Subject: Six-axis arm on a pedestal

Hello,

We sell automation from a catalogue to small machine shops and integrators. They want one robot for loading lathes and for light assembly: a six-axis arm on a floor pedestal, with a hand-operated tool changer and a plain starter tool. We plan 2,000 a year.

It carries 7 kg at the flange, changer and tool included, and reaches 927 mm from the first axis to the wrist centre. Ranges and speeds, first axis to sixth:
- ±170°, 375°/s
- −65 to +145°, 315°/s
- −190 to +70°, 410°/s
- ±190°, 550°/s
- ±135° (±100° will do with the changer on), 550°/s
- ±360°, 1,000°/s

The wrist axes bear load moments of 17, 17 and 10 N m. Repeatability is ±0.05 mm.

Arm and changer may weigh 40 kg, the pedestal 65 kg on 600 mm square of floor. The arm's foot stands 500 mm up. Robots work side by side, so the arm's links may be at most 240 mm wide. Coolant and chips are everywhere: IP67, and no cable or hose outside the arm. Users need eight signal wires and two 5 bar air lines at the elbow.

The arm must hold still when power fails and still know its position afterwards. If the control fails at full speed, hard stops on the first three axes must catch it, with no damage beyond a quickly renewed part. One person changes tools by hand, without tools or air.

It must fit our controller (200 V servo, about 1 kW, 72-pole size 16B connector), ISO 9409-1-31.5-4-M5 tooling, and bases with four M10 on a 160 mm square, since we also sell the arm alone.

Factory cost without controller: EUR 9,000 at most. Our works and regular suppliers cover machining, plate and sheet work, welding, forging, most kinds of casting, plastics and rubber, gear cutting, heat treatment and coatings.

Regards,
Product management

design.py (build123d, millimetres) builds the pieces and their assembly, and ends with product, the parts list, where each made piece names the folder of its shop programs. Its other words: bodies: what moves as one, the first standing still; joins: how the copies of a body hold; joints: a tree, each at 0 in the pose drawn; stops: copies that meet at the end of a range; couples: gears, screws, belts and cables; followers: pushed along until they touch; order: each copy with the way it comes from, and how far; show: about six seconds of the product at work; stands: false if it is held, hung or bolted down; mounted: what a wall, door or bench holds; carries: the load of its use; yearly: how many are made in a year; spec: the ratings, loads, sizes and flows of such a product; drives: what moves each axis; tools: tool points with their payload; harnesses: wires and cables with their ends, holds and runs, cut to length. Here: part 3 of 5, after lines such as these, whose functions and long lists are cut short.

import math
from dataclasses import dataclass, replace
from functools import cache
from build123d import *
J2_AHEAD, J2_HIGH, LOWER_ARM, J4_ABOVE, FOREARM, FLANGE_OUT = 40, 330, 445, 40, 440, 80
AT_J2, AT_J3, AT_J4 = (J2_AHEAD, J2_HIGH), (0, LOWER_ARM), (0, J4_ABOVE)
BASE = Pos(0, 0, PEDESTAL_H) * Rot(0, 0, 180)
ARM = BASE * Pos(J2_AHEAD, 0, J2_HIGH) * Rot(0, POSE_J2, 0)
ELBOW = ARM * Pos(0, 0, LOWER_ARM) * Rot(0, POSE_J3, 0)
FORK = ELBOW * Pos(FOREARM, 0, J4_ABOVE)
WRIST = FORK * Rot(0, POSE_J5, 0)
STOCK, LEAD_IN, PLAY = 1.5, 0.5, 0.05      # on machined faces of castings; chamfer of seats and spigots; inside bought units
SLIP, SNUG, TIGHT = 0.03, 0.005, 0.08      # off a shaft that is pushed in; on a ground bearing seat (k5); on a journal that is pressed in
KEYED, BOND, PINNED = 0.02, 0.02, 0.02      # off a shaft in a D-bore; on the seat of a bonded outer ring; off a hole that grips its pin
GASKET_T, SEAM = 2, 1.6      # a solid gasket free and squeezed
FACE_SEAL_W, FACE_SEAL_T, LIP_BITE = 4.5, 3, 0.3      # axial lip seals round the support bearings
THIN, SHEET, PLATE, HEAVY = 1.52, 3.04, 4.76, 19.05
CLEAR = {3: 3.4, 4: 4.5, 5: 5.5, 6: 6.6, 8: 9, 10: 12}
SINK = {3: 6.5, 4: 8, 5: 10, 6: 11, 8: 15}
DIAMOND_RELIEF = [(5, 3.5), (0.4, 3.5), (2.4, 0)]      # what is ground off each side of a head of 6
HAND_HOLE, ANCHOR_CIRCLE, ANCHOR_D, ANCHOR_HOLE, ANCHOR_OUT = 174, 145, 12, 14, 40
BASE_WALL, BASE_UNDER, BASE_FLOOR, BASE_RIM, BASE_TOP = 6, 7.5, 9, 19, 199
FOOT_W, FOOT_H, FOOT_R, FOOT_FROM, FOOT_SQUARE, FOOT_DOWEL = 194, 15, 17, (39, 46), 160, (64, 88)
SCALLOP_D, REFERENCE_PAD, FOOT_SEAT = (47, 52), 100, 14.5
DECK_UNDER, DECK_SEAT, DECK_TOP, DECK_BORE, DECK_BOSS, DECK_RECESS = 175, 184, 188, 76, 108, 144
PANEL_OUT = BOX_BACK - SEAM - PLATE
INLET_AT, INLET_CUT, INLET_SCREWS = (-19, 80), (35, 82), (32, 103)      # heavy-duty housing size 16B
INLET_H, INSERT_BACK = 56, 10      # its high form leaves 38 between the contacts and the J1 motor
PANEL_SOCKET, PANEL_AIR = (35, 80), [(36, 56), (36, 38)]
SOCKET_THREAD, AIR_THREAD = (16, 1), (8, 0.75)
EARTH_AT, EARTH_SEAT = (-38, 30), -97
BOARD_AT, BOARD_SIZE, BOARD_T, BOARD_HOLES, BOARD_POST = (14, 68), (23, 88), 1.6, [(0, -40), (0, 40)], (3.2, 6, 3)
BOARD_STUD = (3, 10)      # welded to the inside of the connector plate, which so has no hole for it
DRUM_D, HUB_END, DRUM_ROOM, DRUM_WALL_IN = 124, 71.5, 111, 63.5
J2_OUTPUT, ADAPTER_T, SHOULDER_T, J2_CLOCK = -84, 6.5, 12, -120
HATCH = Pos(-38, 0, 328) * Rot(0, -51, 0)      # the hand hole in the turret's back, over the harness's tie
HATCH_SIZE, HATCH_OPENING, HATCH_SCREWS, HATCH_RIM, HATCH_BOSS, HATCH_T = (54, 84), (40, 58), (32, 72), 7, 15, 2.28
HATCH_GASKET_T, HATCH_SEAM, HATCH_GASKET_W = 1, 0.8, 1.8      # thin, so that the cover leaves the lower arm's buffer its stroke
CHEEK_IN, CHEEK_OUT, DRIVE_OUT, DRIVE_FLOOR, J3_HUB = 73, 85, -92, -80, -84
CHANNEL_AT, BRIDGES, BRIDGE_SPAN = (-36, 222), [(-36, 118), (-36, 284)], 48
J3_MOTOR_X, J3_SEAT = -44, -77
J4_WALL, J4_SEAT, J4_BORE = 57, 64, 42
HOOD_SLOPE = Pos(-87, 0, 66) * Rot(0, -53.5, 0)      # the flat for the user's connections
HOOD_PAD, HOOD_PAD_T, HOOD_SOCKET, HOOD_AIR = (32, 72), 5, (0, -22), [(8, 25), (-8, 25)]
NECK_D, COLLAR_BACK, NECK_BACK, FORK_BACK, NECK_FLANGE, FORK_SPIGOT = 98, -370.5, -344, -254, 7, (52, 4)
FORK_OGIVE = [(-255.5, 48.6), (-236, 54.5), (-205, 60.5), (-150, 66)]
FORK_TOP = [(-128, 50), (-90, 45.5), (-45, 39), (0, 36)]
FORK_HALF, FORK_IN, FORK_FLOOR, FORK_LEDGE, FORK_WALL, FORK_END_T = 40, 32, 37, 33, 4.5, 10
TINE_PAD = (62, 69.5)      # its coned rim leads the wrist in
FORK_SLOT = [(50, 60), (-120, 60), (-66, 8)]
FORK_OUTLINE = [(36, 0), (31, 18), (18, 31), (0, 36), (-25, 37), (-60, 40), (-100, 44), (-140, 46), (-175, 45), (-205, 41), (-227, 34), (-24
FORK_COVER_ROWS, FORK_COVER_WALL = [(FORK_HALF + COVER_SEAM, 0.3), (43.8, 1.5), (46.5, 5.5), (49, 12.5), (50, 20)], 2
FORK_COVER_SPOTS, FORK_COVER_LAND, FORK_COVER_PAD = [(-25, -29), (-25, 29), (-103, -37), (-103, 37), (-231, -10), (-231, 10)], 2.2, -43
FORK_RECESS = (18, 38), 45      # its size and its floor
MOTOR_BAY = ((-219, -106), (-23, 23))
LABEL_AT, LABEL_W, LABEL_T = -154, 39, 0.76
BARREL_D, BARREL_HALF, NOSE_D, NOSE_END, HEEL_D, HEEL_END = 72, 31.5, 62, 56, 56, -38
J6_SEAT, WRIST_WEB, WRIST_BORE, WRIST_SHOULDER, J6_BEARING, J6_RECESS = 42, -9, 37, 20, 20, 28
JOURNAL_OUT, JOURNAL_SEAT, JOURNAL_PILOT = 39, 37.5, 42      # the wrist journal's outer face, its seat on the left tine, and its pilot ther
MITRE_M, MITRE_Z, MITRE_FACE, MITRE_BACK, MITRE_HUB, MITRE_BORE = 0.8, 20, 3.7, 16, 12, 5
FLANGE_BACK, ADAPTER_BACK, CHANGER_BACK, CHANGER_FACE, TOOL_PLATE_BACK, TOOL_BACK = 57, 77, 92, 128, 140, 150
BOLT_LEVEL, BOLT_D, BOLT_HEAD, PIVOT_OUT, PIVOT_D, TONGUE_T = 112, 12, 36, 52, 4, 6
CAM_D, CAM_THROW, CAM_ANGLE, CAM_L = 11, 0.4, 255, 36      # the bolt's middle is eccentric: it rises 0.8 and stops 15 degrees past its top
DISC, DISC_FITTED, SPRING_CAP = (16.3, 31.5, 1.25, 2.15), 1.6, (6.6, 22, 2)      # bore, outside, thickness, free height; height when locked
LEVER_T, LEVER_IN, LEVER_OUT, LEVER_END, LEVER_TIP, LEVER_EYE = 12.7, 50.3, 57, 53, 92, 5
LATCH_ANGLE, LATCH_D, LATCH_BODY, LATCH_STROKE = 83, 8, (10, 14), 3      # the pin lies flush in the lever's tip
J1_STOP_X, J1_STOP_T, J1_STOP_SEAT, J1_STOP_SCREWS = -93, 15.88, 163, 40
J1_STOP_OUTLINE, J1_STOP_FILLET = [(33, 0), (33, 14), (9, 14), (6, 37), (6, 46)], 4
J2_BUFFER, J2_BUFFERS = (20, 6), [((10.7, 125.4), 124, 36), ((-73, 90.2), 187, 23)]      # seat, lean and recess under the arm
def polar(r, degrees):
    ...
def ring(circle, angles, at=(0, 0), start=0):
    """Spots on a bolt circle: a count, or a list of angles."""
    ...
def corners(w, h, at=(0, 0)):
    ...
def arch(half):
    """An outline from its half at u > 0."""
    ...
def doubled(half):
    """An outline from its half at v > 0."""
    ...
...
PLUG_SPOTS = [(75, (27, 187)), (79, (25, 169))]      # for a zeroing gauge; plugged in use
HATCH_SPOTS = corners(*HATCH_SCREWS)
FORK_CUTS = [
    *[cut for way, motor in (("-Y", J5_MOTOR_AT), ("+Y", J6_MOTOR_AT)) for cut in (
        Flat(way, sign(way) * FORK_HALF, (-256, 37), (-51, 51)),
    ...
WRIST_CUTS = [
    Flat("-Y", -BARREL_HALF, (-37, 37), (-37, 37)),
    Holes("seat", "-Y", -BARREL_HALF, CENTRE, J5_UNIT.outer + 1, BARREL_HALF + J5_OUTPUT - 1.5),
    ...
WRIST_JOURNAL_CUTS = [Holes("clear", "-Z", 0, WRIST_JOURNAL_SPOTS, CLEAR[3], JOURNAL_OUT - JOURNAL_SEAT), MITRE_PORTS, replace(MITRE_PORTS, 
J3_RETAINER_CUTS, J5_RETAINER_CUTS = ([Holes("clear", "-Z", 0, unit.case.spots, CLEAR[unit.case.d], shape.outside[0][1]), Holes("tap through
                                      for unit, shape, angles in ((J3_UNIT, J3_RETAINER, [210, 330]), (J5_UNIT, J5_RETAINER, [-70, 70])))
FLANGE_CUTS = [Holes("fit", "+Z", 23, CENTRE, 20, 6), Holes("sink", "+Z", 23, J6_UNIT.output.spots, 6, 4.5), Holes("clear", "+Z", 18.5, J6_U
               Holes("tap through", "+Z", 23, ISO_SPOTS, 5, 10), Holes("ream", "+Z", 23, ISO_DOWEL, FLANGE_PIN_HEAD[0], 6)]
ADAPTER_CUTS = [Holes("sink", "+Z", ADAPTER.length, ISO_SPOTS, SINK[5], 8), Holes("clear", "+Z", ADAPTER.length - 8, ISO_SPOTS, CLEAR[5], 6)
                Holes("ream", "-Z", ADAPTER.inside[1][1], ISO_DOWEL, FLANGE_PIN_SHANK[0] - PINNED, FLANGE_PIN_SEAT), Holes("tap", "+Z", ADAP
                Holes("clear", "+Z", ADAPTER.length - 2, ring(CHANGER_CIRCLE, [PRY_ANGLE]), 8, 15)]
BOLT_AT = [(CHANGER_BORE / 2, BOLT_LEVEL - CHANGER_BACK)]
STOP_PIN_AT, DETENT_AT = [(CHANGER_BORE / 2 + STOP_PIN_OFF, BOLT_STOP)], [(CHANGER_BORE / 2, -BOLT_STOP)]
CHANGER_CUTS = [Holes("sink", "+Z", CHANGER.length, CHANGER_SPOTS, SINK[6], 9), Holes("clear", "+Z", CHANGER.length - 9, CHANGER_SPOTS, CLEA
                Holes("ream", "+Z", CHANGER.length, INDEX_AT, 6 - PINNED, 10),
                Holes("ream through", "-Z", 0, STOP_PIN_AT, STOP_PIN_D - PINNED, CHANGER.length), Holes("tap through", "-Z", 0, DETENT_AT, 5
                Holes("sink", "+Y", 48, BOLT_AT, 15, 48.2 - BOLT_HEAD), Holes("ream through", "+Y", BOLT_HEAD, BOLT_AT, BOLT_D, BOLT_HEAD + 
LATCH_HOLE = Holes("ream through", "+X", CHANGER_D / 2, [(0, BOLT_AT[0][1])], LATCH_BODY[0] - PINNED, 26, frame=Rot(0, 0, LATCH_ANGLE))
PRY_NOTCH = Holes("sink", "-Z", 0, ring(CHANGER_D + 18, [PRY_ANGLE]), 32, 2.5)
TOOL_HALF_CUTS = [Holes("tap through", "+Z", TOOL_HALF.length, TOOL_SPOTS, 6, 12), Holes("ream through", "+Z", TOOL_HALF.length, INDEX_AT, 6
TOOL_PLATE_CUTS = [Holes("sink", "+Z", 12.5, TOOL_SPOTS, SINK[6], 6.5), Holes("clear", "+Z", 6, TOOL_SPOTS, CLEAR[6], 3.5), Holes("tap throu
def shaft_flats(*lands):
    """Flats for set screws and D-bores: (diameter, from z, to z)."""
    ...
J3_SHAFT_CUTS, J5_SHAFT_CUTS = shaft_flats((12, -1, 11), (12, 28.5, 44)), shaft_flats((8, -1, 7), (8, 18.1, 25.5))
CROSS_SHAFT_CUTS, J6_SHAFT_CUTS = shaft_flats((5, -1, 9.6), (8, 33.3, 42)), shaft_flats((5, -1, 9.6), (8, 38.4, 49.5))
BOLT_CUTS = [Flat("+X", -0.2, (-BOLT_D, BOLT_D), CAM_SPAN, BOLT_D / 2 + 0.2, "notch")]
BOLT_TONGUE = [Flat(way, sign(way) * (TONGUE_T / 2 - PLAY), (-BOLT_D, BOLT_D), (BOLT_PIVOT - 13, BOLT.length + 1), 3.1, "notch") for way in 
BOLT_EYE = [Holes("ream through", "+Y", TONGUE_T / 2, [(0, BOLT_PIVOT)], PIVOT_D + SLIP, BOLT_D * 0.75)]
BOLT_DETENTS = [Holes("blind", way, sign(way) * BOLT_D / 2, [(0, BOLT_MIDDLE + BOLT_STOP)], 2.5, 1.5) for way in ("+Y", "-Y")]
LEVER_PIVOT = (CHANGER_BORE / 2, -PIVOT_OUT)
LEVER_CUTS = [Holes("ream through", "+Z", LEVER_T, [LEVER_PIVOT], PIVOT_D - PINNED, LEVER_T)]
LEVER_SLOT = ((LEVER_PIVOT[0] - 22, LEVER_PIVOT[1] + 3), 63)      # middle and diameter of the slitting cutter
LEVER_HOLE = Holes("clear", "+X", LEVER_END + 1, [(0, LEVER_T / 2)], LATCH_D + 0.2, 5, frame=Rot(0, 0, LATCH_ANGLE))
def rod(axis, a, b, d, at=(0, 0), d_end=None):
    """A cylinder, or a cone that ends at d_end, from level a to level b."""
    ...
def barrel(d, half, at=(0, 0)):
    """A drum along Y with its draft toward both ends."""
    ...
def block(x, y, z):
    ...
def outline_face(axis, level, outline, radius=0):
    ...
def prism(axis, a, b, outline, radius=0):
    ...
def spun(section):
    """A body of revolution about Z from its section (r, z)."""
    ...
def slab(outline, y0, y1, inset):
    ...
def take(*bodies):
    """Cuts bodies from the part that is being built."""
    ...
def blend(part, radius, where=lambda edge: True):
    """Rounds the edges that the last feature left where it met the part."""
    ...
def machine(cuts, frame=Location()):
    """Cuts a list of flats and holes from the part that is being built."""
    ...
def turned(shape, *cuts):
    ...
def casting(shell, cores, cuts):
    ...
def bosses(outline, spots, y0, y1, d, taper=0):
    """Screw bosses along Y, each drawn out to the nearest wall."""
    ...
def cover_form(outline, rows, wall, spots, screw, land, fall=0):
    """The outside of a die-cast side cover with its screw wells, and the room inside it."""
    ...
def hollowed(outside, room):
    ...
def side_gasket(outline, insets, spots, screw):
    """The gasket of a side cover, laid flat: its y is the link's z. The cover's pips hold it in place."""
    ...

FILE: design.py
def fork_body(wall=0):
    """An ogive, flattened above, below and on both sides; with a wall, the same so much smaller, but narrower still between its flat sides."""
    ogive, top = [(x, r - wall) for x, r in FORK_OGIVE], [(x, z - wall) for x, z in FORK_TOP]
    nose = top[-1][1]
    with BuildPart() as part:
        with BuildSketch():
            with BuildLine():
                Spline(*ogive, tangents=[(1, 0.35), (1, 0)])
                Polyline(ogive[-1], (40, ogive[-1][1]), (40, 0), (ogive[0][0], 0), ogive[0])
            make_face()
        revolve(axis=Axis.X)
        with BuildSketch(Plane.XZ):
            with BuildLine():
                Polyline((-260, 0), (-260, top[0][1]), top[0])
                Spline(*top, tangents=[(1, 0), (1, 0)])
                RadiusArc(top[-1], (nose, 0), nose)
                mirror(about=Plane.XZ)
            make_face()
        extrude(amount=FORK_LEDGE - 6 if wall else FORK_HALF + STOCK, both=True, mode=Mode.INTERSECT)
    return part.part


def fork_shell():
    top = FORK_TOP[0][1]
    with BuildPart() as slot:
        add(prism("Y", -FORK_IN - 1, FORK_IN + 1, doubled(FORK_SLOT), 6))
        fillet(slot.faces().filter_by(Axis.Y).edges(), 4)
        take(*[rod("Y", side * (FORK_IN - 1), side * (FORK_IN + 2), TINE_PAD[0], d_end=TINE_PAD[1]) for side in (1, -1)])
    with BuildPart() as part:
        add(fork_body())
        take(slot.part)
        blend(part, 2)
        add(rod("X", FORK_BACK, FORK_BACK - FORK_SPIGOT[1] - STOCK, FORK_SPIGOT[0] + 2 * STOCK))
        take(prism("Z", top - LABEL_T, top + 1, corners(LABEL_W + 2, LABEL_W + 2, (LABEL_AT, 0)), 3))
        take(*[rod("Z", top - 1.2, top + 1, 3, (x, -20), 5) for x in (-186, -197)])      # two dimples behind the label
    return part.part


def fork_cores():
    outline, out = doubled(FORK_OUTLINE), FORK_HALF + STOCK
    (x0, x1), (z0, z1) = MOTOR_BAY
    with BuildPart() as room:
        add(fork_body(FORK_WALL + 0.5))
        take(prism("Y", -50, 50, [(x - 7, z) for x, z in doubled(FORK_SLOT)]), block((-270, FORK_BACK + FORK_END_T), (-60, 60), (-60, 60)))
        add(prism("Y", -out - 1, out + 1, [(x0, z0), (x1, z0), (x1, z1), (x0, z1)], 4))
        for side, motor in ((-1, J5_MOTOR_AT), (1, J6_MOTOR_AT)):
            with BuildPart(mode=Mode.PRIVATE) as pocket:
                add(slab(outline, side * (FORK_FLOOR + 0.5), side * (out + 1), FORK_WALL))
                add(prism("Y", side * (FORK_LEDGE - 1), side * out, corners(x1 - x0 + 2, 71.5, ((x0 + x1) / 2, 0)), 3))
                take(*bosses(outline, FORK_COVER_SPOTS, side * 30, side * (out + 2), 10))
                take(prism("Y", side * 30, side * (FORK_LEDGE + 1), corners(34, 68, motor), 3))
                take(rod("Y", side * 30, FORK_HALF if side > 0 else -FORK_FLOOR - STOCK, 59 if side > 0 else J5_UNIT.outer - 4))
                add(block((-275, 45), (side * out, side * (out + 15)), (-56, 56)))
            add(pocket.part)
        add([rod("Y", -out - 1, 1 - FORK_IN, J5_UNIT.mouth - 2 * STOCK), rod("Y", out + 1, FORK_IN - 1, JOURNAL_PILOT - 2 * STOCK)])
        back = FORK_BACK - STOCK
        add(block((-275, back), (-out - 1, out + 1), (-56, 56)).cut(rod("X", back, back - FORK_SPIGOT[1], FORK_SPIGOT[0] + 2 * STOCK)))
        add(prism("X", -270, -230, corners(28, 28, (0, 3)), 3))
    return [room.part]


def make_fork():
    return casting(fork_shell(), fork_cores(), FORK_CUTS)


def fork_cover_form():
    outside, room = cover_form(doubled(FORK_OUTLINE), FORK_COVER_ROWS, FORK_COVER_WALL, FORK_COVER_SPOTS, 3, FORK_COVER_LAND)
    top, ((w, h), floor) = FORK_COVER_ROWS[-1][0], FORK_RECESS

    def recess(y, wall):
        """The oblong hollow round the two rear screws."""
        return Solid.make_loft([outline_face("Y", level, corners(w + 2 * more, h + 2 * more, (FORK_COVER_SPOTS[-1][0], 0)), w / 2 - 1 + more).outer_wire()
                                for level, more in ((y, wall), (top + 1, wall + 1))])
    with BuildPart() as part:
        add(outside)
        add(prism("Y", top - 1, top + 0.5, corners(14, 30, (FORK_COVER_PAD, 0)), 6))
        take(*[rod("Y", top - 0.3, top + 1, 2.5, (FORK_COVER_PAD, z), 4) for z in (-8, 8)])
        take(recess(floor, 0))
    with BuildPart() as inside:
        add(room)
        take(recess(floor - FORK_COVER_WALL, FORK_COVER_WALL).cut(*[rod("Y", 0, top, SINK[3], at) for at in FORK_COVER_SPOTS[-2:]]))
    return part.part, inside.part


def make_fork_cover():
    return hollowed(*fork_cover_form())


def make_fork_gasket():
    return side_gasket(doubled(FORK_OUTLINE), (0.3, 3.4), FORK_COVER_SPOTS, 3)


def make_label_plate():
    with BuildPart() as part:
        with BuildSketch():
            RectangleRounded(LABEL_W, LABEL_W, 2)
        extrude(amount=LABEL_T)
    return part.part


# ------------------------------------------------------------------ wrist
def wrist_shell():
    end = NOSE_END + STOCK
    with BuildPart() as part:
        add(rod("X", HEEL_END, 0, HEEL_D))
        fillet(part.edges().sort_by(Axis.X)[0], 5)
        take(prism("Z", -40, 40, doubled([(HEEL_END + 0.2, 0), (HEEL_END + 1, 40), (HEEL_END - 5, 40)])))
        add(barrel(BARREL_D, BARREL_HALF + STOCK))
        add(rod("X", 0, end, NOSE_D))
        for outline in ([(20, 20), (53, 20), (53, 34), (20, 34)], [(HEEL_END - 1, -9), (-30, -9), (-30, 9), (HEEL_END - 1, 9)]):      # pads for the zero marks
            middle = outline_face("Y", 0, outline, 2).outer_wire()
            add(Solid.make_loft([middle.offset_2d(-0.4).moved(Pos(0, -14, 0)), middle, middle.offset_2d(-0.4).moved(Pos(0, 14, 0))], ruled=True))
    return part.part


def wrist_cores():
    end = NOSE_END + STOCK
    with BuildPart() as room:
        add(rod("Y", WRIST_WEB + STOCK, WRIST_SHOULDER - 7, 60))
        take(rod("X", J6_BEARING - 3, 40, 30), rod("X", J6_RECESS - 5, 40, 42))
        add(rod("X", J6_RECESS, end, 23))      # the J6 unit's grease room, walled off from the J5 seat
        add(rod("Y", WRIST_WEB + STOCK, 50, WRIST_BORE - 2))
        add(rod("Y", WRIST_SHOULDER + STOCK, 50, BEARINGS["6808"][1] - 2 * STOCK))
        add(rod("X", 0, end, 13))
        add(rod("X", J6_SEAT + STOCK, end, J6_UNIT.outer - 2 * STOCK))
        add(rod("X", end, end + 15, 72))
    return [room.part, rod("Y", J5_OUTPUT - 3, -50, J5_UNIT.outer - STOCK)]


WRIST_PORTS = [Holes("tap", "+Z", 34, [(30, -7)], PORT, 7), Holes("tap", "-Z", -NOSE_D / 2, [(37, 7)], PORT, 7)]      # of the J6 unit's grease room
WRIST_MARKS = [Holes("blind", "+Z", 34, [(47, 7)], 3, 3), Holes("blind", "+Z", BARREL_D / 2 + 0.2, CENTRE, 3.5, 1.2), *WRIST_PORTS,
               *[replace(port, kind="blind", d=2.5, depth=27) for port in WRIST_PORTS]]


def make_wrist_body():
    return casting(wrist_shell(), wrist_cores(), WRIST_CUTS + WRIST_MARKS)


def make_wrist_journal():
    return turned(WRIST_JOURNAL, *WRIST_JOURNAL_CUTS)


def make_flange():
    return turned(FLANGE, *FLANGE_CUTS)


# ------------------------------------------------------------------ shafts, retainers, motor plates, harness fittings
def make_j3_shaft():
    return turned(J3_SHAFT, *J3_SHAFT_CUTS)


def make_j5_shaft():
    return turned(J5_SHAFT, *J5_SHAFT_CUTS)


def make_cross_shaft():
    return turned(CROSS_SHAFT, *CROSS_SHAFT_CUTS)


def make_j6_shaft():
    return turned(J6_SHAFT, *J6_SHAFT_CUTS)

def make_j3_retainer():
    return turned(J3_RETAINER, *J3_RETAINER_CUTS)


def make_j5_retainer():
    return turned(J5_RETAINER, *J5_RETAINER_CUTS)


def motor_plate(outline, thickness, motor, at, slots, screw, slot_angle, taps, cable_hole=0):
    """A plate that carries a motor; its slots tension the belt. A cable hole is open to one side, so that the plate comes off the harness."""
    with BuildPart() as part:
        with BuildSketch():
            add(outline_face("Z", 0, outline, 1.5 * thickness))
            with Locations(at):
                Circle(motor.pilot / 2 + 0.1, mode=Mode.SUBTRACT)
            with Locations(*slots):
                SlotCenterToCenter(SLOT_TRAVEL, CLEAR[screw], rotation=slot_angle, mode=Mode.SUBTRACT)
            if cable_hole:
                Circle(cable_hole / 2, mode=Mode.SUBTRACT)
                Rectangle(cable_hole / 2, 60, rotation=-slot_angle, align=(Align.CENTER, Align.MIN), mode=Mode.SUBTRACT)
        extrude(amount=thickness)
        machine(taps)
    return part.part


J1_PLATE_CUTS = [Holes("tap through", "+Z", PLATE, MIDDLE_MOTOR.spots(J1_MOTOR_AT), 5, PLATE), Holes("tap through", "+Z", PLATE, [(J1_ANGLE[0] + u, J1_ANGLE[1] - v) for u, v in ANGLE_HOLES], 3, PLATE)]
J3_PLATE_CUTS = [Holes("tap through", "+Z", PLATE, MIDDLE_MOTOR.spots(), 5, PLATE)]
J4_ANGLE_SPOTS = [(y + u, z + side * v) for (y, z), side in zip(J4_ANGLES, (-1, 1)) for u, v in ANGLE_HOLES]
J4_PLATE_CUTS = [Holes("tap through", "+Z", SHEET, SMALL_MOTOR.spots((0, J4_BELT.centres)) + J4_ANGLE_SPOTS, 3, SHEET)]
WRIST_PLATE_CUTS = [Holes("tap through", "+Z", SHEET, SMALL_MOTOR.spots(), 3, SHEET)]


def make_j1_motor_plate():
    outline = doubled([(44, 43), (-48, 43), (-64, 32), (-87, 32)])
    return motor_plate(outline, PLATE, MIDDLE_MOTOR, J1_MOTOR_AT, ring(J1_CIRCLE, J1_PILLARS), 5, 0, J1_PLATE_CUTS, 36)


def make_j3_motor_plate():
    return motor_plate(doubled(arch([(33, 30), (28.5, 53)])), PLATE, MIDDLE_MOTOR, (0, 0), corners(*J3_SLOTS), 5, 90, J3_PLATE_CUTS)


def make_j4_motor_plate():
    outline = arch([(22.4, J4_ANGLES[1][1]), (22.4, 10.5), (29, 15), (29, 26), (20.5, 33), (20.5, 51.3)])
    return motor_plate(outline, SHEET, SMALL_MOTOR, (0, J4_BELT.centres), ring(J4_CIRCLE, J4_PILLARS), 4, 90, J4_PLATE_CUTS, 21)


def make_wrist_motor_plate():
    return motor_plate(corners(42, 68), SHEET, SMALL_MOTOR, (0, 0), corners(*WRIST_SLOTS), 3, 0, WRIST_PLATE_CUTS)


SLEEVE_T, J1_SLEEVE_FLANGE, J4_SLEEVE_FLANGE = 2, 90, 54
SLEEVE_ROOT = SLEEVE_T / 2      # radius between tube and flange, which lies in the chamfer of the reducer's bore; the mouth's is one wall more


def sleeve_form(unit, flange, wall, beyond):
    """A moulded tube that turns with a hollow reducer's output and keeps the harness off the input shaft and the motor plate; and its core pin."""
    length, r = unit.length + unit.tail + beyond, unit.bore / 2 - 0.6
    taper = 0.018 * length
    with BuildPart() as outside:
        add(spun([(0, SLEEVE_T), (flange / 2, SLEEVE_T), (flange / 2 - 0.1, 0), (r, 0), (r - taper, -length), (0, -length)]))
        fillet(outside.edges().filter_by(GeomType.CIRCLE).group_by(Axis.Z)[1].sort_by(SortBy.RADIUS)[0], SLEEVE_ROOT)
        machine([Holes("clear", "+Z", SLEEVE_T, unit.sleeve.spots, CLEAR[3], SLEEVE_T)])
    with BuildPart() as pin:
        add(spun([(0, 2 * SLEEVE_T), (r + SLEEVE_T, 2 * SLEEVE_T), (r + SLEEVE_T, SLEEVE_T), (r - wall, SLEEVE_T), (r - wall - taper, -length), (0, -length)]))
        fillet(pin.edges().filter_by(GeomType.CIRCLE).group_by(Axis.Z)[1].sort_by(SortBy.RADIUS)[0], SLEEVE_ROOT + SLEEVE_T)
    return outside.part, pin.part


def j1_sleeve_form():
    return sleeve_form(J1_UNIT, J1_SLEEVE_FLANGE, 2, 14)


def j4_sleeve_form():
    return sleeve_form(J4_UNIT, J4_SLEEVE_FLANGE, 1.5, 8)


def make_j1_sleeve():
    return hollowed(*j1_sleeve_form())


def make_j4_sleeve():
    return hollowed(*j4_sleeve_form())


def angle_outline(leg):
    """Half widths and heights of a harness angle's leg: it tapers to the eye that carries a tie saddle."""
    return [(ANGLE_W / 2, 10), (ANGLE_TIP / 2, leg - 2 * ANGLE_EYE), (ANGLE_TIP / 2, leg - 3), (ANGLE_TIP / 2 - 3, leg)]


def harness_angle(leg):
    with BuildPart() as part:
        with BuildSketch(Plane.YZ) as side:
            Polygon((0, 0), (ANGLE_FOOT, 0), (ANGLE_FOOT, ANGLE_T), (ANGLE_T, ANGLE_T), (ANGLE_T, leg), (0, leg), align=None)
            fillet(side.vertices().sort_by_distance((ANGLE_T, ANGLE_T, 0))[0], ANGLE_BEND)
            fillet(side.vertices().sort_by_distance((0, 0, 0))[0], ANGLE_BEND + ANGLE_T)
        extrude(amount=ANGLE_W, both=True)
        add(prism("Y", -1, ANGLE_FOOT + 1, arch([(ANGLE_W / 2, -1), *angle_outline(leg)])), mode=Mode.INTERSECT)
        machine([Holes("clear", "+Z", ANGLE_T, ANGLE_HOLES, CLEAR[3], ANGLE_T), Holes("clear", "+Y", ANGLE_T, [(0, leg - ANGLE_EYE)], CLEAR[3], ANGLE_T)])
    return part.part


def make_short_harness_angle():
    return harness_angle(SHORT_LEG)


def make_long_harness_angle():
    return harness_angle(LONG_LEG)


def make_harness_stay():
    return harness_angle(STAY_LEG)


def make_base_harness_stay():
    return harness_angle(BASE_LEG)


def make_harness_bridge():
    with BuildPart() as part:
        with BuildSketch():
            SlotCenterToCenter(BRIDGE_SPAN, TONGUE_W)
            Polygon(*arch([(TONGUE_W / 2, 0), (TONGUE_W / 2, 17), (TONGUE_W / 2 + 2, 17), (TONGUE_W / 2 + 2, 20)]), align=None)      # its T end keeps the tie on
            with Locations(*ring(BRIDGE_SPAN, 2)):
                Circle(CLEAR[3] / 2, mode=Mode.SUBTRACT)
        extrude(amount=THIN)
    return part.part


# ------------------------------------------------------------------ tool changer
def make_adapter():
    return turned(ADAPTER, *ADAPTER_CUTS)


def make_changer_body():
    return turned(CHANGER, *CHANGER_CUTS, PRY_NOTCH, LATCH_HOLE)


def make_tool_half():
    return turned(TOOL_HALF, *TOOL_HALF_CUTS)


def make_draw_ring():
    return turned(DRAW_RING)


def make_tool_plate():
    return turned(TOOL_PLATE, *TOOL_PLATE_CUTS)


def make_tool_piece():
    return turned(TOOL_PIECE)


def make_cross_bolt():
    """Its eccentric draws the tool half up by the draw ring's groove; half a turn brings the notch there and frees the tool.
    The stop pin lies in a groove that runs half way round: it keeps the bolt endwise, and the groove's straight ends stop it."""
    with BuildPart() as part:
        add(turned(BOLT, *BOLT_CUTS, *BOLT_TONGUE, *BOLT_EYE, *BOLT_DETENTS))
        with BuildSketch(Plane.XY.offset(CAM_SPAN[0])):
            Circle(BOLT_D)
            with Locations(CAM_AT):
                Circle(CAM_D / 2, mode=Mode.SUBTRACT)
        extrude(amount=CAM_L, mode=Mode.SUBTRACT)
        with BuildSketch(Plane.XY.offset(STOP_GROOVE[0])):
            Circle(BOLT_D)
            with Locations((0, BOLT_D / 2)):
                SlotCenterToCenter(BOLT_D, 2 * STOP_FLOOR, rotation=90, mode=Mode.SUBTRACT)
        extrude(amount=STOP_GROOVE[1] - STOP_GROOVE[0], mode=Mode.SUBTRACT)
    return part.part


def lever_face():
    start = math.degrees(math.atan2(LEVER_PIVOT[1], LEVER_PIVOT[0]))
    reach, taper = math.hypot(*LEVER_PIVOT), (LATCH_ANGLE - 25, LATCH_ANGLE - 7)
    inner, outer = polar(reach - LEVER_EYE, start), polar(reach + LEVER_EYE, start)
    with BuildSketch() as sketch:
        with BuildLine():
            CenterArc((0, 0), LEVER_IN, -35, LEVER_TIP + 35)
            CenterArc((0, 0), LEVER_OUT, -5, taper[0] + 5)
            TangentArc(polar(LEVER_OUT, taper[0]), polar(LEVER_END, taper[1]), tangent=polar(1, taper[0] + 90))
            CenterArc((0, 0), LEVER_END, taper[1], LEVER_TIP - taper[1])
            TangentArc(polar(LEVER_IN, LEVER_TIP), polar(LEVER_END, LEVER_TIP), tangent=polar(1, LEVER_TIP + 90))
            TangentArc(polar(LEVER_IN, -35), inner, tangent=polar(1, -125))
            TangentArc(polar(LEVER_OUT, -5), outer, tangent=polar(1, -95))
            TangentArc(inner, outer, tangent=polar(1, start - 90))
        make_face()
    return sketch.face()


def make_lever():
    with BuildPart() as part:
        extrude(lever_face(), amount=LEVER_T, dir=(0, 0, 1))
        take(rod("Z", (LEVER_T - TONGUE_T) / 2, (LEVER_T + TONGUE_T) / 2, LEVER_SLOT[1], LEVER_SLOT[0]))
        machine([*LEVER_CUTS, LEVER_HOLE])
    return part.part


# ------------------------------------------------------------------ bought parts
def motor_section(motor):
    """The square frame, relieved at its corners for the flange screws."""
    with BuildSketch() as sketch:
        Rectangle(motor.frame, motor.frame)
        notch = motor.frame - motor.circle / math.sqrt(2) + SINK[motor.screw]
        with Locations(*corners(motor.frame, motor.frame)):
            RectangleRounded(notch, notch, SINK[motor.screw] / 2, mode=Mode.SUBTRACT)
    return sketch.face()


@cache
def motor_stator(motor):
    back, bore = ENCODER_L + motor.brake - motor.length, motor.shaft / 2 + PLAY
    with BuildPart() as part:
        add(prism("Z", -motor.flange, 0, corners(motor.frame, motor.frame), motor.frame * (0.15 if motor.frame > 60 else 0.09)))
        extrude(motor_section(motor), amount=-back, dir=(0, 0, -1))
        add(rod("Z", 0, 2.5, motor.pilot - SLIP))
        take(spun([(0, 3), (bore, 3), (bore, -8), (motor.frame / 4 + 0.4, -8), (motor.frame / 4 + 0.4, back + 4), (bore, back + 4), (bore, back), (0, back)]))
        machine([Holes("clear", "+Z", 0, motor.spots(), CLEAR[motor.screw], motor.flange)])
    return part.part


@cache
def motor_rotor(motor):
    tail = ENCODER_L - motor.length
    with BuildPart() as part:
        add([rod("Z", tail + 1, motor.reach, motor.shaft), rod("Z", tail - 8, tail + 1, 6)])
        add(rod("Z", tail + motor.brake + 4.1, -8.1, motor.frame / 2))      # magnets
        add(rod("Z", tail + 3, tail + 5, 0.6 * motor.frame))      # brake disc
        add(rod("Z", tail - 6, tail - 5, 20))      # code disc
        machine(shaft_flats((motor.shaft, 4, motor.reach + 1)) + [motor.end_thread] * bool(motor.end_screw))
    return part.part


@cache
def motor_brake(motor):
    tail = ENCODER_L - motor.length
    with BuildPart() as part:
        section = Face(Wire.make_circle(motor.brake_d / 2)) if motor.brake_d else motor_section(motor)
        extrude(section.moved(Pos(0, 0, tail)), amount=motor.brake, dir=(0, 0, 1))
        take(rod("Z", tail, 0, motor.shaft + 1), rod("Z", tail + 2.8, tail + 5.2, 0.6 * motor.frame + 1))
    return part.part


@cache
def motor_encoder(motor):
    z0, z1, middle, mouth = -motor.length, ENCODER_L - motor.length, ENCODER_L / 2 - motor.length, ENCODER_D / 2
    with BuildPart() as part:
        add([rod("Z", z0, z1, ENCODER_D - 1), block((0, mouth), (-12.5, 12.5), (z0, z1))])
        take(rod("Z", z0 + 3, z1, 22))
        take(prism("X", mouth - 6.2, mouth, corners(10.2, 7.2, (POWER_SOCKET, middle))), prism("X", mouth - 3.2, mouth, corners(9.1, 4.5, (SIGNAL_SOCKET, middle))))
    return part.part


def race_groove(unit, side):
    """The V of one ring of the crossed-roller bearing, from below up; side 1 is the outer ring."""
    (z, v), r = unit.roller, unit.race / 2 + side * SLIP
    return [(r, z - v), (r + side * v, z), (r, z + v)]


@cache
def reducer_case(unit):
    """Circular spline, with the fixed ring of the output bearing."""
    lip, teeth, seal, race = unit.wave[0] - 0.3, unit.wave[1] + 0.5, unit.size / 9, unit.race / 2
    if unit.bore:
        _, seat, width = unit.input_bearing
        mouth, top, low = seat / 2 - 1.5, 0.85 * unit.length, -width - UNIT_SEAL_W
        outside = [(seat / 2, 0), (seat / 2, low), (unit.nose / 2, low), (unit.nose / 2, 0), (race - SLIP, 0), *race_groove(unit, -1), (race - SLIP, top), (unit.mesh + 1.5, top)]
    else:
        mouth, under = unit.mouth / 2, unit.skirt or unit.cup + 0.3
        outside = [(unit.outer / 2 - SLIP / 2, 0), (unit.outer / 2 - SLIP / 2, unit.step), (race + seal, unit.step), (race + seal, unit.step - seal), (race + SLIP, unit.step - seal),
                   *reversed(race_groove(unit, 1)), (race + SLIP, under), (unit.mesh + 1.5, under)]
    with BuildPart() as part:
        add(spun([(mouth, 0), *outside, (unit.mesh + 1.5, teeth), (unit.mesh, teeth), (unit.mesh, lip), (mouth, lip)]))
        machine([unit.case])
        if unit.case.kind == "clear":
            machine([replace(unit.case, kind="sink", level=unit.step, d=1.5 * unit.case.d + 0.7, depth=unit.step - unit.case.level)])
        if unit.o_ring:
            bore, cord = unit.o_ring
            take(spun(corners(1.7 * cord, 1.56 * cord, ((bore + cord) / 2, 0))))
        else:
            machine([Holes("lead-in", "-Z", 0, CENTRE, unit.mouth, LEAD_IN)])
    return part.part


@cache
def reducer_output(unit):
    """Flexspline, with the turning ring of the output bearing; its teeth aren't drawn."""
    length, race, out, inside = unit.length, unit.race / 2, unit.mesh - PLAY, unit.mesh - 0.9
    if unit.bore:
        low, lid, hole, seal = unit.wave[0], unit.lid, unit.bore / 2 - 0.5, unit.size / 12
        seat, collar = unit.input_bearing[1] / 2, lid - UNIT_SEAL_W - unit.input_bearing[2]
        section = [(inside, low), (out, low), (out, lid), (race + SLIP, lid), *reversed(race_groove(unit, 1)), (race + SLIP, unit.step + seal), (race + seal, unit.step + seal),
                   (race + seal, unit.step), (unit.outer / 2 - SLIP / 2, unit.step), (unit.outer / 2 - SLIP / 2, length), (hole + BORE_CHAMFER, length), (hole, length - BORE_CHAMFER), (hole, lid),
                   (seat, lid), (seat, collar), (seat + 3, collar), (seat + 3, lid), (inside, lid)]
    else:
        floor = unit.cup
        hub = [(race - SLIP, floor), *race_groove(unit, -1), (race - SLIP, length), (0, length), (0, floor - 1)]
        if unit.skirt:
            hub = [(out + 0.7, floor), (out + 0.7, unit.skirt + 0.3), (race - SLIP, unit.skirt + 0.3), *race_groove(unit, -1), (race - SLIP, unit.step),
                   (unit.spigot / 2 - SLIP / 2, unit.step), (unit.spigot / 2 - SLIP / 2, length), (0, length), (0, unit.pilot_level), (8, unit.pilot_level), (8, floor - 1)]
        section = [(inside, unit.wave[0]), (out, unit.wave[0]), (out, floor), *hub, (inside, floor - 1)]
    with BuildPart() as part:
        add(spun(section))
        machine([unit.output, *unit.ports] + [unit.sleeve] * bool(unit.sleeve))
        if unit.pilot_bearing:
            d, outer, width = unit.pilot_bearing
            take(rod("Z", 0, unit.pilot_level + width, outer), rod("Z", 0, min(floor + width + 2.5, length - 1), d + 2))
    return part.part


def d_bore(d, z0, z1):
    return rod("Z", z0, z1, d).cut(block(((d + KEYED) / 2 - SHAFT_FLAT, d), (-d, d), (z0, z1)))


@cache
def reducer_input(unit):
    """Wave generator with its thin ball bearing, drawn round."""
    with BuildPart() as part:
        add(rod("Z", *unit.wave, 2 * (unit.mesh - 0.9 - PLAY)))
        if unit.bore:
            add(rod("Z", -unit.tail, unit.lid - 0.1, unit.shaft - SLIP))
            take(rod("Z", -unit.tail, unit.length, unit.bore))
            machine(shaft_flats((unit.shaft, -unit.tail - 1, 13.5 - unit.tail)))
        elif unit.pilot_bearing:
            take(d_bore(unit.shaft, 0, unit.length))
        else:      # it is screwed against the end of the motor's shaft
            take(d_bore(unit.shaft + KEYED, 0, LARGE_MOTOR.reach - ADAPTER_T), rod("Z", 0, unit.length, CLEAR[LARGE_MOTOR.end_screw]))
    return part.part


def reducer_rollers(unit):
    (z, v), r = unit.roller, unit.race / 2
    return spun([(r, z - v), (r + v, z), (r, z + v), (r - v, z)])


def unit_bearing(d, outer, width):
    """A ball bearing inside a reducer, drawn as one ring."""
    return washer(d + SLIP, outer, width)


def reducer_pilot(unit):
    """The small bearing in the flexspline that carries the tip of the input shaft."""
    return Pos(0, 0, unit.pilot_level) * unit_bearing(*unit.pilot_bearing)


def shaft_seal(d, outer, width):
    """A rubber-cased lip seal; its lip looks to +z, toward the grease."""
    r, big, wall = d / 2, outer / 2 + SLIP, (outer - d) / 8
    return spun([(r + wall / 2, 0.3), (big - wall, 0.3), (big - wall, 0), (big, 0), (big, width), (big - wall, width), (big - wall, 0.3 + wall), (r + 1.3 * wall, 0.3 + wall),
                 (r + wall, 0.85 * width), (r - wall / 2, 0.7 * width)])


def face_seal(bore, gap):
    """An axial lip seal; z = 0 is the floor of its seat."""
    r, big, tip = bore / 2 + 0.2, bore / 2 + FACE_SEAL_W + SLIP, FACE_SEAL_T + gap + LIP_BITE
    return spun([(r, 0), (big, 0), (big, 1.8), (r + 1.6, 1.8), (big - 0.4, tip - 0.5), (big - 0.9, tip), (r, 1.8)])


def e_clip(shaft):
    groove, outside, thickness = CLIPS[shaft]
    with BuildPart() as part:
        add(washer(groove, outside, thickness))
        take(block((0, outside), (-0.42 * groove, 0.42 * groove), (0, thickness)))
    return part.part


def reducer_seal(unit):
    r, s = unit.race / 2, unit.size / (12 if unit.bore else 9)
    z, up = unit.step, 1 if unit.bore else -1
    return spun([(r + 0.3 * s, z), (r + s, z), (r + s, z + up * s), (r + 0.7 * s, z + up * s), (r + 0.6 * s, z + up * 0.4 * s), (r + 0.2 * s, z + up * 0.9 * s), (r, z + up * 0.7 * s)])


def o_ring(unit):
    bore, cord = unit.o_ring
    return Pos(0, 0, 0.28 * cord) * Solid.make_torus((bore + cord) / 2, cord / 2)


def gland_rings(shape, place):
    return [place * Pos(0, 0, z) * Solid.make_torus((d - cord) / 2, cord / 2) for z, d, cord in shape.glands]


@cache
def bearing_ring(number, outer):
    d, big, w = BEARINGS[number]
    split, ball = d / 2 + 0.162 * (big - d) + outer * PLAY, 0.06 * (big - d)
    seat, corner = (big / 2, big / 2 - 0.3) if outer else (d / 2, d / 2 + 0.3)
    return spun([(seat, 0.3), (corner, 0), (split, 0), (split, w / 2 - ball), (split - ball, w / 2), (split, w / 2 + ball), (split, w), (corner, w), (seat, w - 0.3)])


def toothed_face(belt, teeth):
    """A pulley's section, with the round grooves of its belt's standard."""
    (wide, deep), tip, edges = belt.groove, belt.tip(teeth) / 2, []
    flank = [(tip - down, math.degrees((math.sqrt(wide ** 2 - down ** 2) - wide / 2) / (tip - down))) for down in (0, deep / 2, deep)]
    for k in range(teeth):
        fall, rise, following = ([polar(r, 360 * n / teeth + side * half) for r, half in flank] for n, side in ((k, -1), (k, 1), (k + 1, -1)))
        edges += [Edge.make_three_point_arc(*fall), Edge.make_line(fall[2], rise[2]), Edge.make_three_point_arc(*reversed(rise)),
                  Edge.make_three_point_arc(rise[0], polar(tip, 360 * (k + 0.5) / teeth), following[0])]
    return Face(Wire(edges))


def set_screw_hole(belt, teeth, bore):
    return Holes("tap through", "+X", belt.tip(teeth) / 2, CENTRE, 4 if belt.pitch > 3 else 3, (belt.tip(teeth) - bore) / 2 + 1)


def pulley(belt, teeth, bore, flanges):
    """Its D-bore carries the torque; the set screw takes up the play and keeps it endwise."""
    half = (belt.width + 1) / 2
    with BuildPart() as part:
        extrude(toothed_face(belt, teeth), amount=half, both=True)
        for side in flanges:
            add(rod("Z", side * half, side * (half + 1), belt.tip(teeth) + belt.pitch - 0.4))
        take(d_bore(bore, -10, 10))
        machine([set_screw_hole(belt, teeth, bore)])
    return part.part


def toothed_belt(belt):
    """The belt's back, from the driven pulley at the origin to the motor's along +x; its teeth are left off"""
    r0, r1 = belt.tip(belt.teeth) / 2, belt.tip(belt.motor_teeth) / 2
    a, far = math.degrees(math.acos((r0 - r1) / belt.centres)), Vector(belt.centres, 0)
    with BuildPart() as part:
        with BuildSketch():
            for more, mode in ((belt.pitch / 3, Mode.ADD), (0.01, Mode.SUBTRACT)):
                with BuildLine():
                    first = ThreePointArc(*[polar(r0 + more, t) for t in (a, 180, -a)])
                    second = ThreePointArc(*[far + polar(r1 + more, t) for t in (-a, 0, a)])
                    Line(first @ 1, second @ 0)
                    Line(second @ 1, first @ 0)
                make_face(mode=mode)
        extrude(amount=belt.width / 2, both=True)
    return part.part


def tooth_half_angle(module, teeth, r, backlash):
    """Half the angle that a 20 degree involute tooth takes up at radius r."""
    pressure = math.radians(20)
    there = math.acos(min(module * teeth / 2 * math.cos(pressure) / r, 1))
    return math.degrees((math.pi / 2 - backlash / module) / teeth + math.tan(pressure) - pressure - math.tan(there) + there)


@cache
def mitre_gear():
    """The pitch cone's apex is the origin; the teeth are those of the back cone's spur gear, drawn toward the apex."""
    cone, virtual = MITRE_M * MITRE_Z / math.sqrt(2), MITRE_Z * math.sqrt(2)

    def flank(k, side, rise):
        r, z = (cone + rise) / math.sqrt(2), (cone - rise) / math.sqrt(2)
        return polar(r / z, 360 * k / MITRE_Z + side * math.sqrt(2) * tooth_half_angle(MITRE_M, virtual, cone + rise, 0.08))
    rises = [MITRE_M * f for f in (-1.25, -0.3, 0.35, 1)]
    rays = [flank(k, side, rise) for k in range(MITRE_Z) for side in (-1, 1) for rise in rises[::-side]]
    toe, heel = (cone - MITRE_FACE) * math.sqrt(2), cone * math.sqrt(2)
    with BuildPart() as part:
        add(Solid.make_loft([Wire.make_polygon([(x * z, y * z, z) for x, y in rays]) for z in (4, 10)], ruled=True))
        add(spun([(0, 6), (toe - 6, 6), (toe - 4.5, 4.5), (heel - 4.5, 4.5), (heel - 9.5, 9.5), (0, 9.5)]), mode=Mode.INTERSECT)
        add(rod("Z", 9, MITRE_BACK, MITRE_HUB))
        take(d_bore(MITRE_BORE, 0, MITRE_BACK), rod("Z", MITRE_BACK - LEAD_IN, MITRE_BACK, MITRE_BORE))
        machine([MITRE_SCREW])
    return part.part


MITRE_SCREW = Holes("tap through", "+X", MITRE_HUB / 2, [(0, 13)], 3, 4.5)
HEADS = {"ISO4762": {3: (5.5, 3, 2.5), 4: (7, 4, 3), 5: (8.5, 5, 4), 6: (10, 6, 5), 8: (13, 8, 6), 10: (16, 10, 8)},
         "ISO7380": {3: (5.7, 1.65, 2), 4: (7.6, 2.2, 2.5), 5: (9.5, 2.75, 3), 6: (10.5, 3.3, 4)}, "ISO10642": {4: (8.96, 0, 2.5)},
         "ISO4026": {3: (3, 0, 1.5), 4: (4, 0, 2), 5: (5, 0, 2.5)}}      # diameter and height of the head, key


def hexagon(flats, z0, z1):
    return prism("Z", z0, z1, ring(flats / math.cos(math.pi / 6), 6))


@cache
def screw(standard, d, length):
    across, high, key = HEADS[standard][d]
    r, big = d / 2, across / 2
    head = {"ISO4762": [(r, 0), (big, 0), (big, 0.9 * high), (0.91 * big, high)], "ISO7380": [(r, 0), (big, 0), (big, 0.15 * high), (0.85 * big, 0.55 * high), (0.45 * big, high)],
            "ISO10642": [(r, r - big), (big, 0)], "ISO4026": [(r, 0)]}[standard]
    with BuildPart() as part:
        add(spun([(0, -length), (0.76 * r, -length), (r, 0.12 * d - length), *head, (0, high)]))
        take(hexagon(key, high - (0.35 if standard == "ISO7380" else 0.52) * d, high))
    return part.part


def dowel(d, length):
    return turned(Turned([(d, length)], edge=d / 10))


def washer(bore, d, thickness):
    return spun([(bore / 2, 0), (d / 2, 0), (d / 2, thickness), (bore / 2, thickness)])


def pillar_thread(size):
    return Holes("tap", "+Z", size[1], CENTRE, size[0], 10)


def pillar(size):
    d, high, flats, stud = size
    with BuildPart() as part:
        add([hexagon(flats, 0, high), rod("Z", -stud, 0, d)])
        machine([pillar_thread(size)])
    return part.part


def weld_stud():
    d, length = BOARD_STUD
    return spun([(0, 0), (d / 2, 0), (d / 2, length - 0.4), (d / 2 - 0.4, length), (0, length)])


def board_nut():
    with BuildPart() as part:
        add(hexagon(5.5, 0, 2.4))
        add(spun([(1.5, 0), (2.75, 0), (3.2, 0.3), (3.2, 2.1), (2.75, 2.4), (1.5, 2.4)]), mode=Mode.INTERSECT)
    return part.part


SADDLE_THREAD = Holes("tap bottomed", "-Z", 0, CENTRE, 3, 4.5)


def saddle(high):
    """Holds a tied bundle off its bracket; the bundle lies along x."""
    with BuildPart() as part:
        add(rod("Z", 0, high, SADDLE_D))
        fillet(part.faces().sort_by(Axis.Z)[-1].edges(), 2)
        machine([SADDLE_THREAD])
    return part.part


def liner():
    """A flanged bush with rounded mouths; it lies as its journal does."""
    (d, length), wall = ELBOW_JOURNAL.inside[0], LINER_WALL
    r, bore = d / 2 + SLIP, d / 2 - wall
    with BuildPart() as part:
        add(spun([(bore, -1), (r, -1), (r, length), (r + 2.5, length), (r + 2.5, length + wall), (bore, length + wall)]))
        fillet(part.edges().filter_by(GeomType.CIRCLE).sort_by(SortBy.RADIUS)[:2], 0.8 * wall)
    return part.part


def inlet():
    """High heavy-duty housing, open to the panel, with its 72-pole insert; z = 0 is the panel's outside."""
    with BuildPart() as part:
        add([prism("Z", 0, 4, corners(43, 113), 4), prism("Z", 4, INLET_H, corners(41, 92), 5)])
        add([rod("X", -24, 24, 5, (y, INLET_H - 11)) for y in (-22, 22)])      # pegs for the hood's levers
        take(*[prism("Z", *span, corners(*INLET_CUT), 2) for span in ((0, INSERT_BACK), (INLET_H - 12, INLET_H))])
        machine([Holes("clear", "+Z", 4, corners(*INLET_SCREWS), CLEAR[4], 4)])
    return part.part


def user_socket():
    with BuildPart() as part:
        add([prism("Z", 0, 2.5, corners(24, 24), 5), prism("Z", 2.5, 7, corners(19, 19), 4), rod("Z", -10, 0, SOCKET_THREAD[0])])
        fillet(part.faces().sort_by(Axis.Z)[-1].edges(), 1.5)
        take(prism("Z", -10, -5.4, corners(5.2, 10.2)))      # for the harness's plug
    return part.part


def air_port():
    with BuildPart() as part:
        add([hexagon(11, 0, 2.5), rod("Z", -12, 4, AIR_THREAD[0])])
        take(rod("Z", -12, 4, 4))
    return part.part


def buffer():
    d, high = J2_BUFFER
    with BuildPart() as part:
        add([rod("Z", 0, high, d, d_end=d - 1), rod("Z", -10, 0, 6)])
    return part.part


def diamond_pin(shank, shank_l, head, head_l):
    """Its head is relieved along x, toward the round pin or spigot; the two lands are a quarter of the diameter wide."""
    length = shank_l + head_l
    with BuildPart() as part:
        add(turned(Turned([(shank, shank_l), (head, length)])))
        take(*[prism("Z", shank_l, length, doubled([(side * x * head / 6, y * head / 6) for x, y in DIAMOND_RELIEF])) for side in (1, -1)])
    return part.part


def anchor():
    """What stands out of the floor; the 80 that are set in it are left off"""
    return dowel(ANCHOR_D, ANCHOR_OUT)


def anchor_nut():
    with BuildPart() as part:
        add(hexagon(18, 0, 10.8))
        add(spun([(ANCHOR_D / 2, 0), (9, 0), (10.6, 1.3), (10.6, 9.5), (9, 10.8), (ANCHOR_D / 2, 10.8)]), mode=Mode.INTERSECT)
    return part.part


def disc_spring():
    """As fitted; its outer rim stands on z = 0."""
    bore, outside, t, _ = DISC
    return spun([(outside / 2, 0), (outside / 2, t), (bore / 2, DISC_FITTED), (bore / 2, DISC_FITTED - t)])


def plunger():
    with BuildPart() as part:
        add(spun([(0, -12), (2.5, -12), (2.5, -0.1), (1.45, -0.1), (1.52, -0.5), (1.52, -3.5), (0, -3.5)]))
        take(hexagon(2.5, -12, -9.5))
    return part.part


def latch_body():
    d, length = LATCH_BODY
    return spun([(0, -length), (d / 2 - 0.5, -length), (d / 2, 0.5 - length), (d / 2, 0), (LATCH_D / 2 + SLIP, 0), (LATCH_D / 2 + SLIP, -4), (d / 2 - 0.5, -4), (d / 2 - 0.5, -6 - LATCH_STROKE), (0, -6 - LATCH_STROKE)])


def latch_pin():
    r, collar = LATCH_D / 2, LATCH_BODY[0] / 2 - 0.5 - SLIP
    return spun([(0, -6), (collar, -6), (collar, -4), (r, -4), (r, LATCH_STROKE), (r - 0.3, LATCH_STROKE + 0.3), (0, LATCH_STROKE + 0.3)])


# ------------------------------------------------------------------ where things sit
J1_AT, J2_AT, J3_AT = BASE * spot("+Z", DECK_SEAT), BASE * spot("-Y", J2_SEAT, AT_J2, J2_CLOCK), ARM * spot("+Y", J3_SEAT, AT_J3)
J4_AT, J5_AT, J6_AT = ELBOW * spot("+X", J4_SEAT, AT_J4), FORK * spot("+Y", -FORK_IN), WRIST * spot("+X", J6_SEAT)
J2_OUT, J3_OUT, J5_OUT = ARM * spot("-Y", J2_SEAT), ELBOW * spot("+Y", J3_SEAT), WRIST * spot("+Y", -FORK_IN)
MOTORS = {1: (MIDDLE_MOTOR, 1, BASE * spot("+Z", J1_PLATE, J1_MOTOR_AT, -90)), 2: (LARGE_MOTOR, 1, BASE * spot("-Y", J2_SHOULDER, AT_J2, J2_CLOCK)),
          3: (MIDDLE_MOTOR, 2, ARM * spot("-Y", DRIVE_FLOOR, J3_MOTOR_AT, -90)), 4: (SMALL_MOTOR, 1, ELBOW * spot("+X", J4_PLATE, J4_MOTOR_AT, 180)),
          5: (SMALL_MOTOR, 2, FORK * spot("-Y", -FORK_LEDGE, J5_MOTOR_AT, 180)), 6: (SMALL_MOTOR, 3, FORK * spot("+Y", FORK_LEDGE, J6_MOTOR_AT))}      # kind, copy, place
MOTOR_AT = {axis: place for axis, (_, _, place) in MOTORS.items()}
MOTOR_PULLEY = {axis: MOTOR_AT[axis] * Pos(0, 0, out) for axis, out in
                ((1, J1_BELT_AT - J1_PLATE), (3, DRIVE_FLOOR - J3_BELT_AT), (4, J4_BELT_AT - J4_PLATE), (5, WRIST_BELT_AT - FORK_LEDGE), (6, WRIST_BELT_AT - FORK_LEDGE))}
MITRES = [WRIST * spot("+X", 0), WRIST * spot("+Y", 0, turn=180 / MITRE_Z)]

PULLEY = {1: BASE * spot("+Z", J1_BELT_AT), 3: ARM * spot("+Y", J3_BELT_AT, AT_J3), 4: ELBOW * spot("+X", J4_BELT_AT, AT_J4), 5: FORK * spot("+Y", -WRIST_BELT_AT), 6: MITRES[1] * Pos(0, 0, WRIST_BELT_AT)}
BELTS = {1: J1_BELT, 3: J3_BELT, 4: J4_BELT, 5: J5_BELT, 6: J6_BELT}
UNITS = {1: J1_UNIT, 2: J2_UNIT, 3: J3_UNIT, 4: J4_UNIT, 5: J5_UNIT, 6: J6_UNIT}
PULLEY_FACE = {axis: PULLEY[axis] * Pos(0, 0, -(belt.width + 1) / 2) for axis, belt in BELTS.items()}
HOLLOW = (1, 4)      # their belts go on before the motor, so each pulley has one flange, on opposite sides
PULLEYS = {f"J{axis} pulley": (belt, belt.teeth, UNITS[axis].shaft, [1] if axis in HOLLOW else []) for axis, belt in BELTS.items()}
PULLEYS |= {f"J{axis} motor pulley": (belt, belt.motor_teeth, MOTORS[axis][0].shaft, [-1] if axis in HOLLOW else [-1, 1]) for axis, belt in BELTS.items()}
J3_RETAINER_AT, J5_RETAINER_AT = ARM * spot("+Y", J3_RETAINER_OUT, AT_J3), FORK * spot("+Y", J5_RETAINER_OUT)
J3_BEARING = J3_RETAINER_AT * Pos(0, 0, J3_RETAINER.inside[0][1])
JOURNAL_AT = [BASE * spot("+Y", HUB_END - 8, AT_J2), ELBOW * spot("+Y", HUB_END - 8), FORK * spot("-Y", JOURNAL_OUT)]
SMALL_BEARINGS = [J5_RETAINER_AT * Pos(0, 0, J5_RETAINER.inside[0][1]), WRIST * spot("+X", J6_BEARING), *[FORK * spot("+Y", JOURNAL_OUT - to) for _, to in WRIST_JOURNAL.inside[::-2]]]
J1_SLEEVE, J4_SLEEVE = J1_AT * Pos(0, 0, J1_UNIT.length), J4_AT * Pos(0, 0, J4_UNIT.length)
STAYS = [BASE * spot("-Z", J1_PLATE, J1_ANGLE), ELBOW * spot("-X", J4_PLATE, (0, J4_ABOVE + J4_ANGLES[0][1]))]
LONG_ANGLES = [J1_SLEEVE * spot("+Z", SLEEVE_T, (TURRET_ANGLE, 0), -90), ELBOW * spot("-X", J4_PLATE, (J4_ANGLES[1][0], J4_ABOVE + J4_ANGLES[1][1]), 180)]
SHORT_ANGLE = FORK * spot("+X", FORK_BACK - FORK_SPIGOT[1] - ANGLE_T, (0, -FORK_ANGLE), 180)
SADDLES = [angle * spot(way, ANGLE_T * (way == "+Y"), (0, leg - ANGLE_EYE), turn) for angle, way, leg, turn in (
    (STAYS[0], "-Y", BASE_LEG, 0), (LONG_ANGLES[0], "+Y", LONG_LEG, 75), (LONG_ANGLES[1], "+Y", LONG_LEG, -55), (STAYS[1], "-Y", STAY_LEG, 90), (SHORT_ANGLE, "-Y", SHORT_LEG, 90))]
BOARD = BASE * spot("+X", PANEL_OUT + PLATE + BOARD_POST[2], BOARD_AT)
SOCKETS = [BASE * spot("-X", PANEL_OUT, PANEL_SOCKET), ELBOW * HOOD_SLOPE * Pos(*HOOD_SOCKET)]
AIR_PORTS = [BASE * spot("-X", PANEL_OUT, at) for at in PANEL_AIR] + [ELBOW * HOOD_SLOPE * Pos(*at) for at in HOOD_AIR]
CHANGER_AT = WRIST * spot("+X", CHANGER_BACK)
DETENT, LATCH = CHANGER_AT * spot("+Z", BOLT_AT[0][1] - BOLT_D / 2, *DETENT_AT), CHANGER_AT * LATCH_HOLE.places(-0.5)[0]
ANCHORS = [Pos(*at) for at in ring(ANCHOR_CIRCLE, 4)]
EARTHS = [BASE * spot("-X", EARTH_SEAT, EARTH_AT), BASE * spot("+Z", FOOT_H, EARTH_BOLT)]


def on(frame, way, level, spots):
    return [frame * spot(way, level, at) for at in spots]


def grub(place, shaft, length):
    """Where a set screw stands whose tip bears on the shaft's flat."""
    return [place * spot("+X", shaft / 2 - SHAFT_FLAT + length)]


CAP, BUTTON, SUNK, GRUB = HEADS
LINKS = ["frame", "turret", "lower arm", "elbow", "forearm", "wrist", "flange"]
CARRIER = {1: "frame", 2: "turret", 3: "lower arm", 4: "elbow", 5: "forearm", 6: "forearm"}      # of each motor
SCREWS = {      # body, standard, thread, length, places
    "Foot screw": ("frame", CAP, 10, 35, on(BASE, "+Z", FOOT_SEAT + WASHERS[10][2], FOOT_SPOTS)),
    "Floor cover screw": ("frame", BUTTON, 4, 10, on(BASE, "-Z", BASE_FLOOR - SEAM - SHEET, FLOOR_SPOTS)),
    "Connector plate screw": ("frame", BUTTON, 4, 12, on(BASE, "-X", PANEL_OUT, PANEL_SPOTS)),
    "Inlet screw": ("frame", CAP, 4, 8, on(BASE, "-X", PANEL_OUT - 4, corners(*INLET_SCREWS, INLET_AT))),
    "Base plug": ("frame", BUTTON, 4, 5, [BASE * spot("+X", x, at) for x, at in PLUG_SPOTS]),
    "J1 case screw": ("frame", CAP, 5, 16, on(BASE, "-Z", DECK_UNDER, ring(J1_CIRCLE, J1_SCREWS))),
    "J1 plate screw": ("frame", BUTTON, 5, 12, on(BASE, "-Z", J1_PLATE, ring(J1_CIRCLE, J1_PILLARS))),
    "Base angle screw": ("frame", CAP, 3, 6, on(STAYS[0], "+Z", ANGLE_T, ANGLE_HOLES)),
    "Saddle screw": (None, BUTTON, 3, 6, [place * spot("-Z", -ANGLE_T) for place in SADDLES]),
    "Earth screw": ("frame", CAP, 5, 12, [place * Pos(0, 0, LOCK_WASHER[2]) for place in EARTHS]),
    "J1 stop screw": ("frame", CAP, 8, 30, on(BASE, "+Z", J1_STOP_SEAT + J1_STOP_OUTLINE[1][1], J1_STOP_SPOTS)),
    "Turret cover screw": ("turret", BUTTON, 4, 10, on(BASE * HATCH, "+Z", HATCH_SEAM + HATCH_T, HATCH_SPOTS)),
    "J1 output screw": ("turret", CAP, 5, 40, [J1_AT * p for p in J1_UNIT.output.places()]),
    "Turret angle screw": ("turret", CAP, 3, 8, on(LONG_ANGLES[0], "+Z", ANGLE_T, ANGLE_HOLES)),
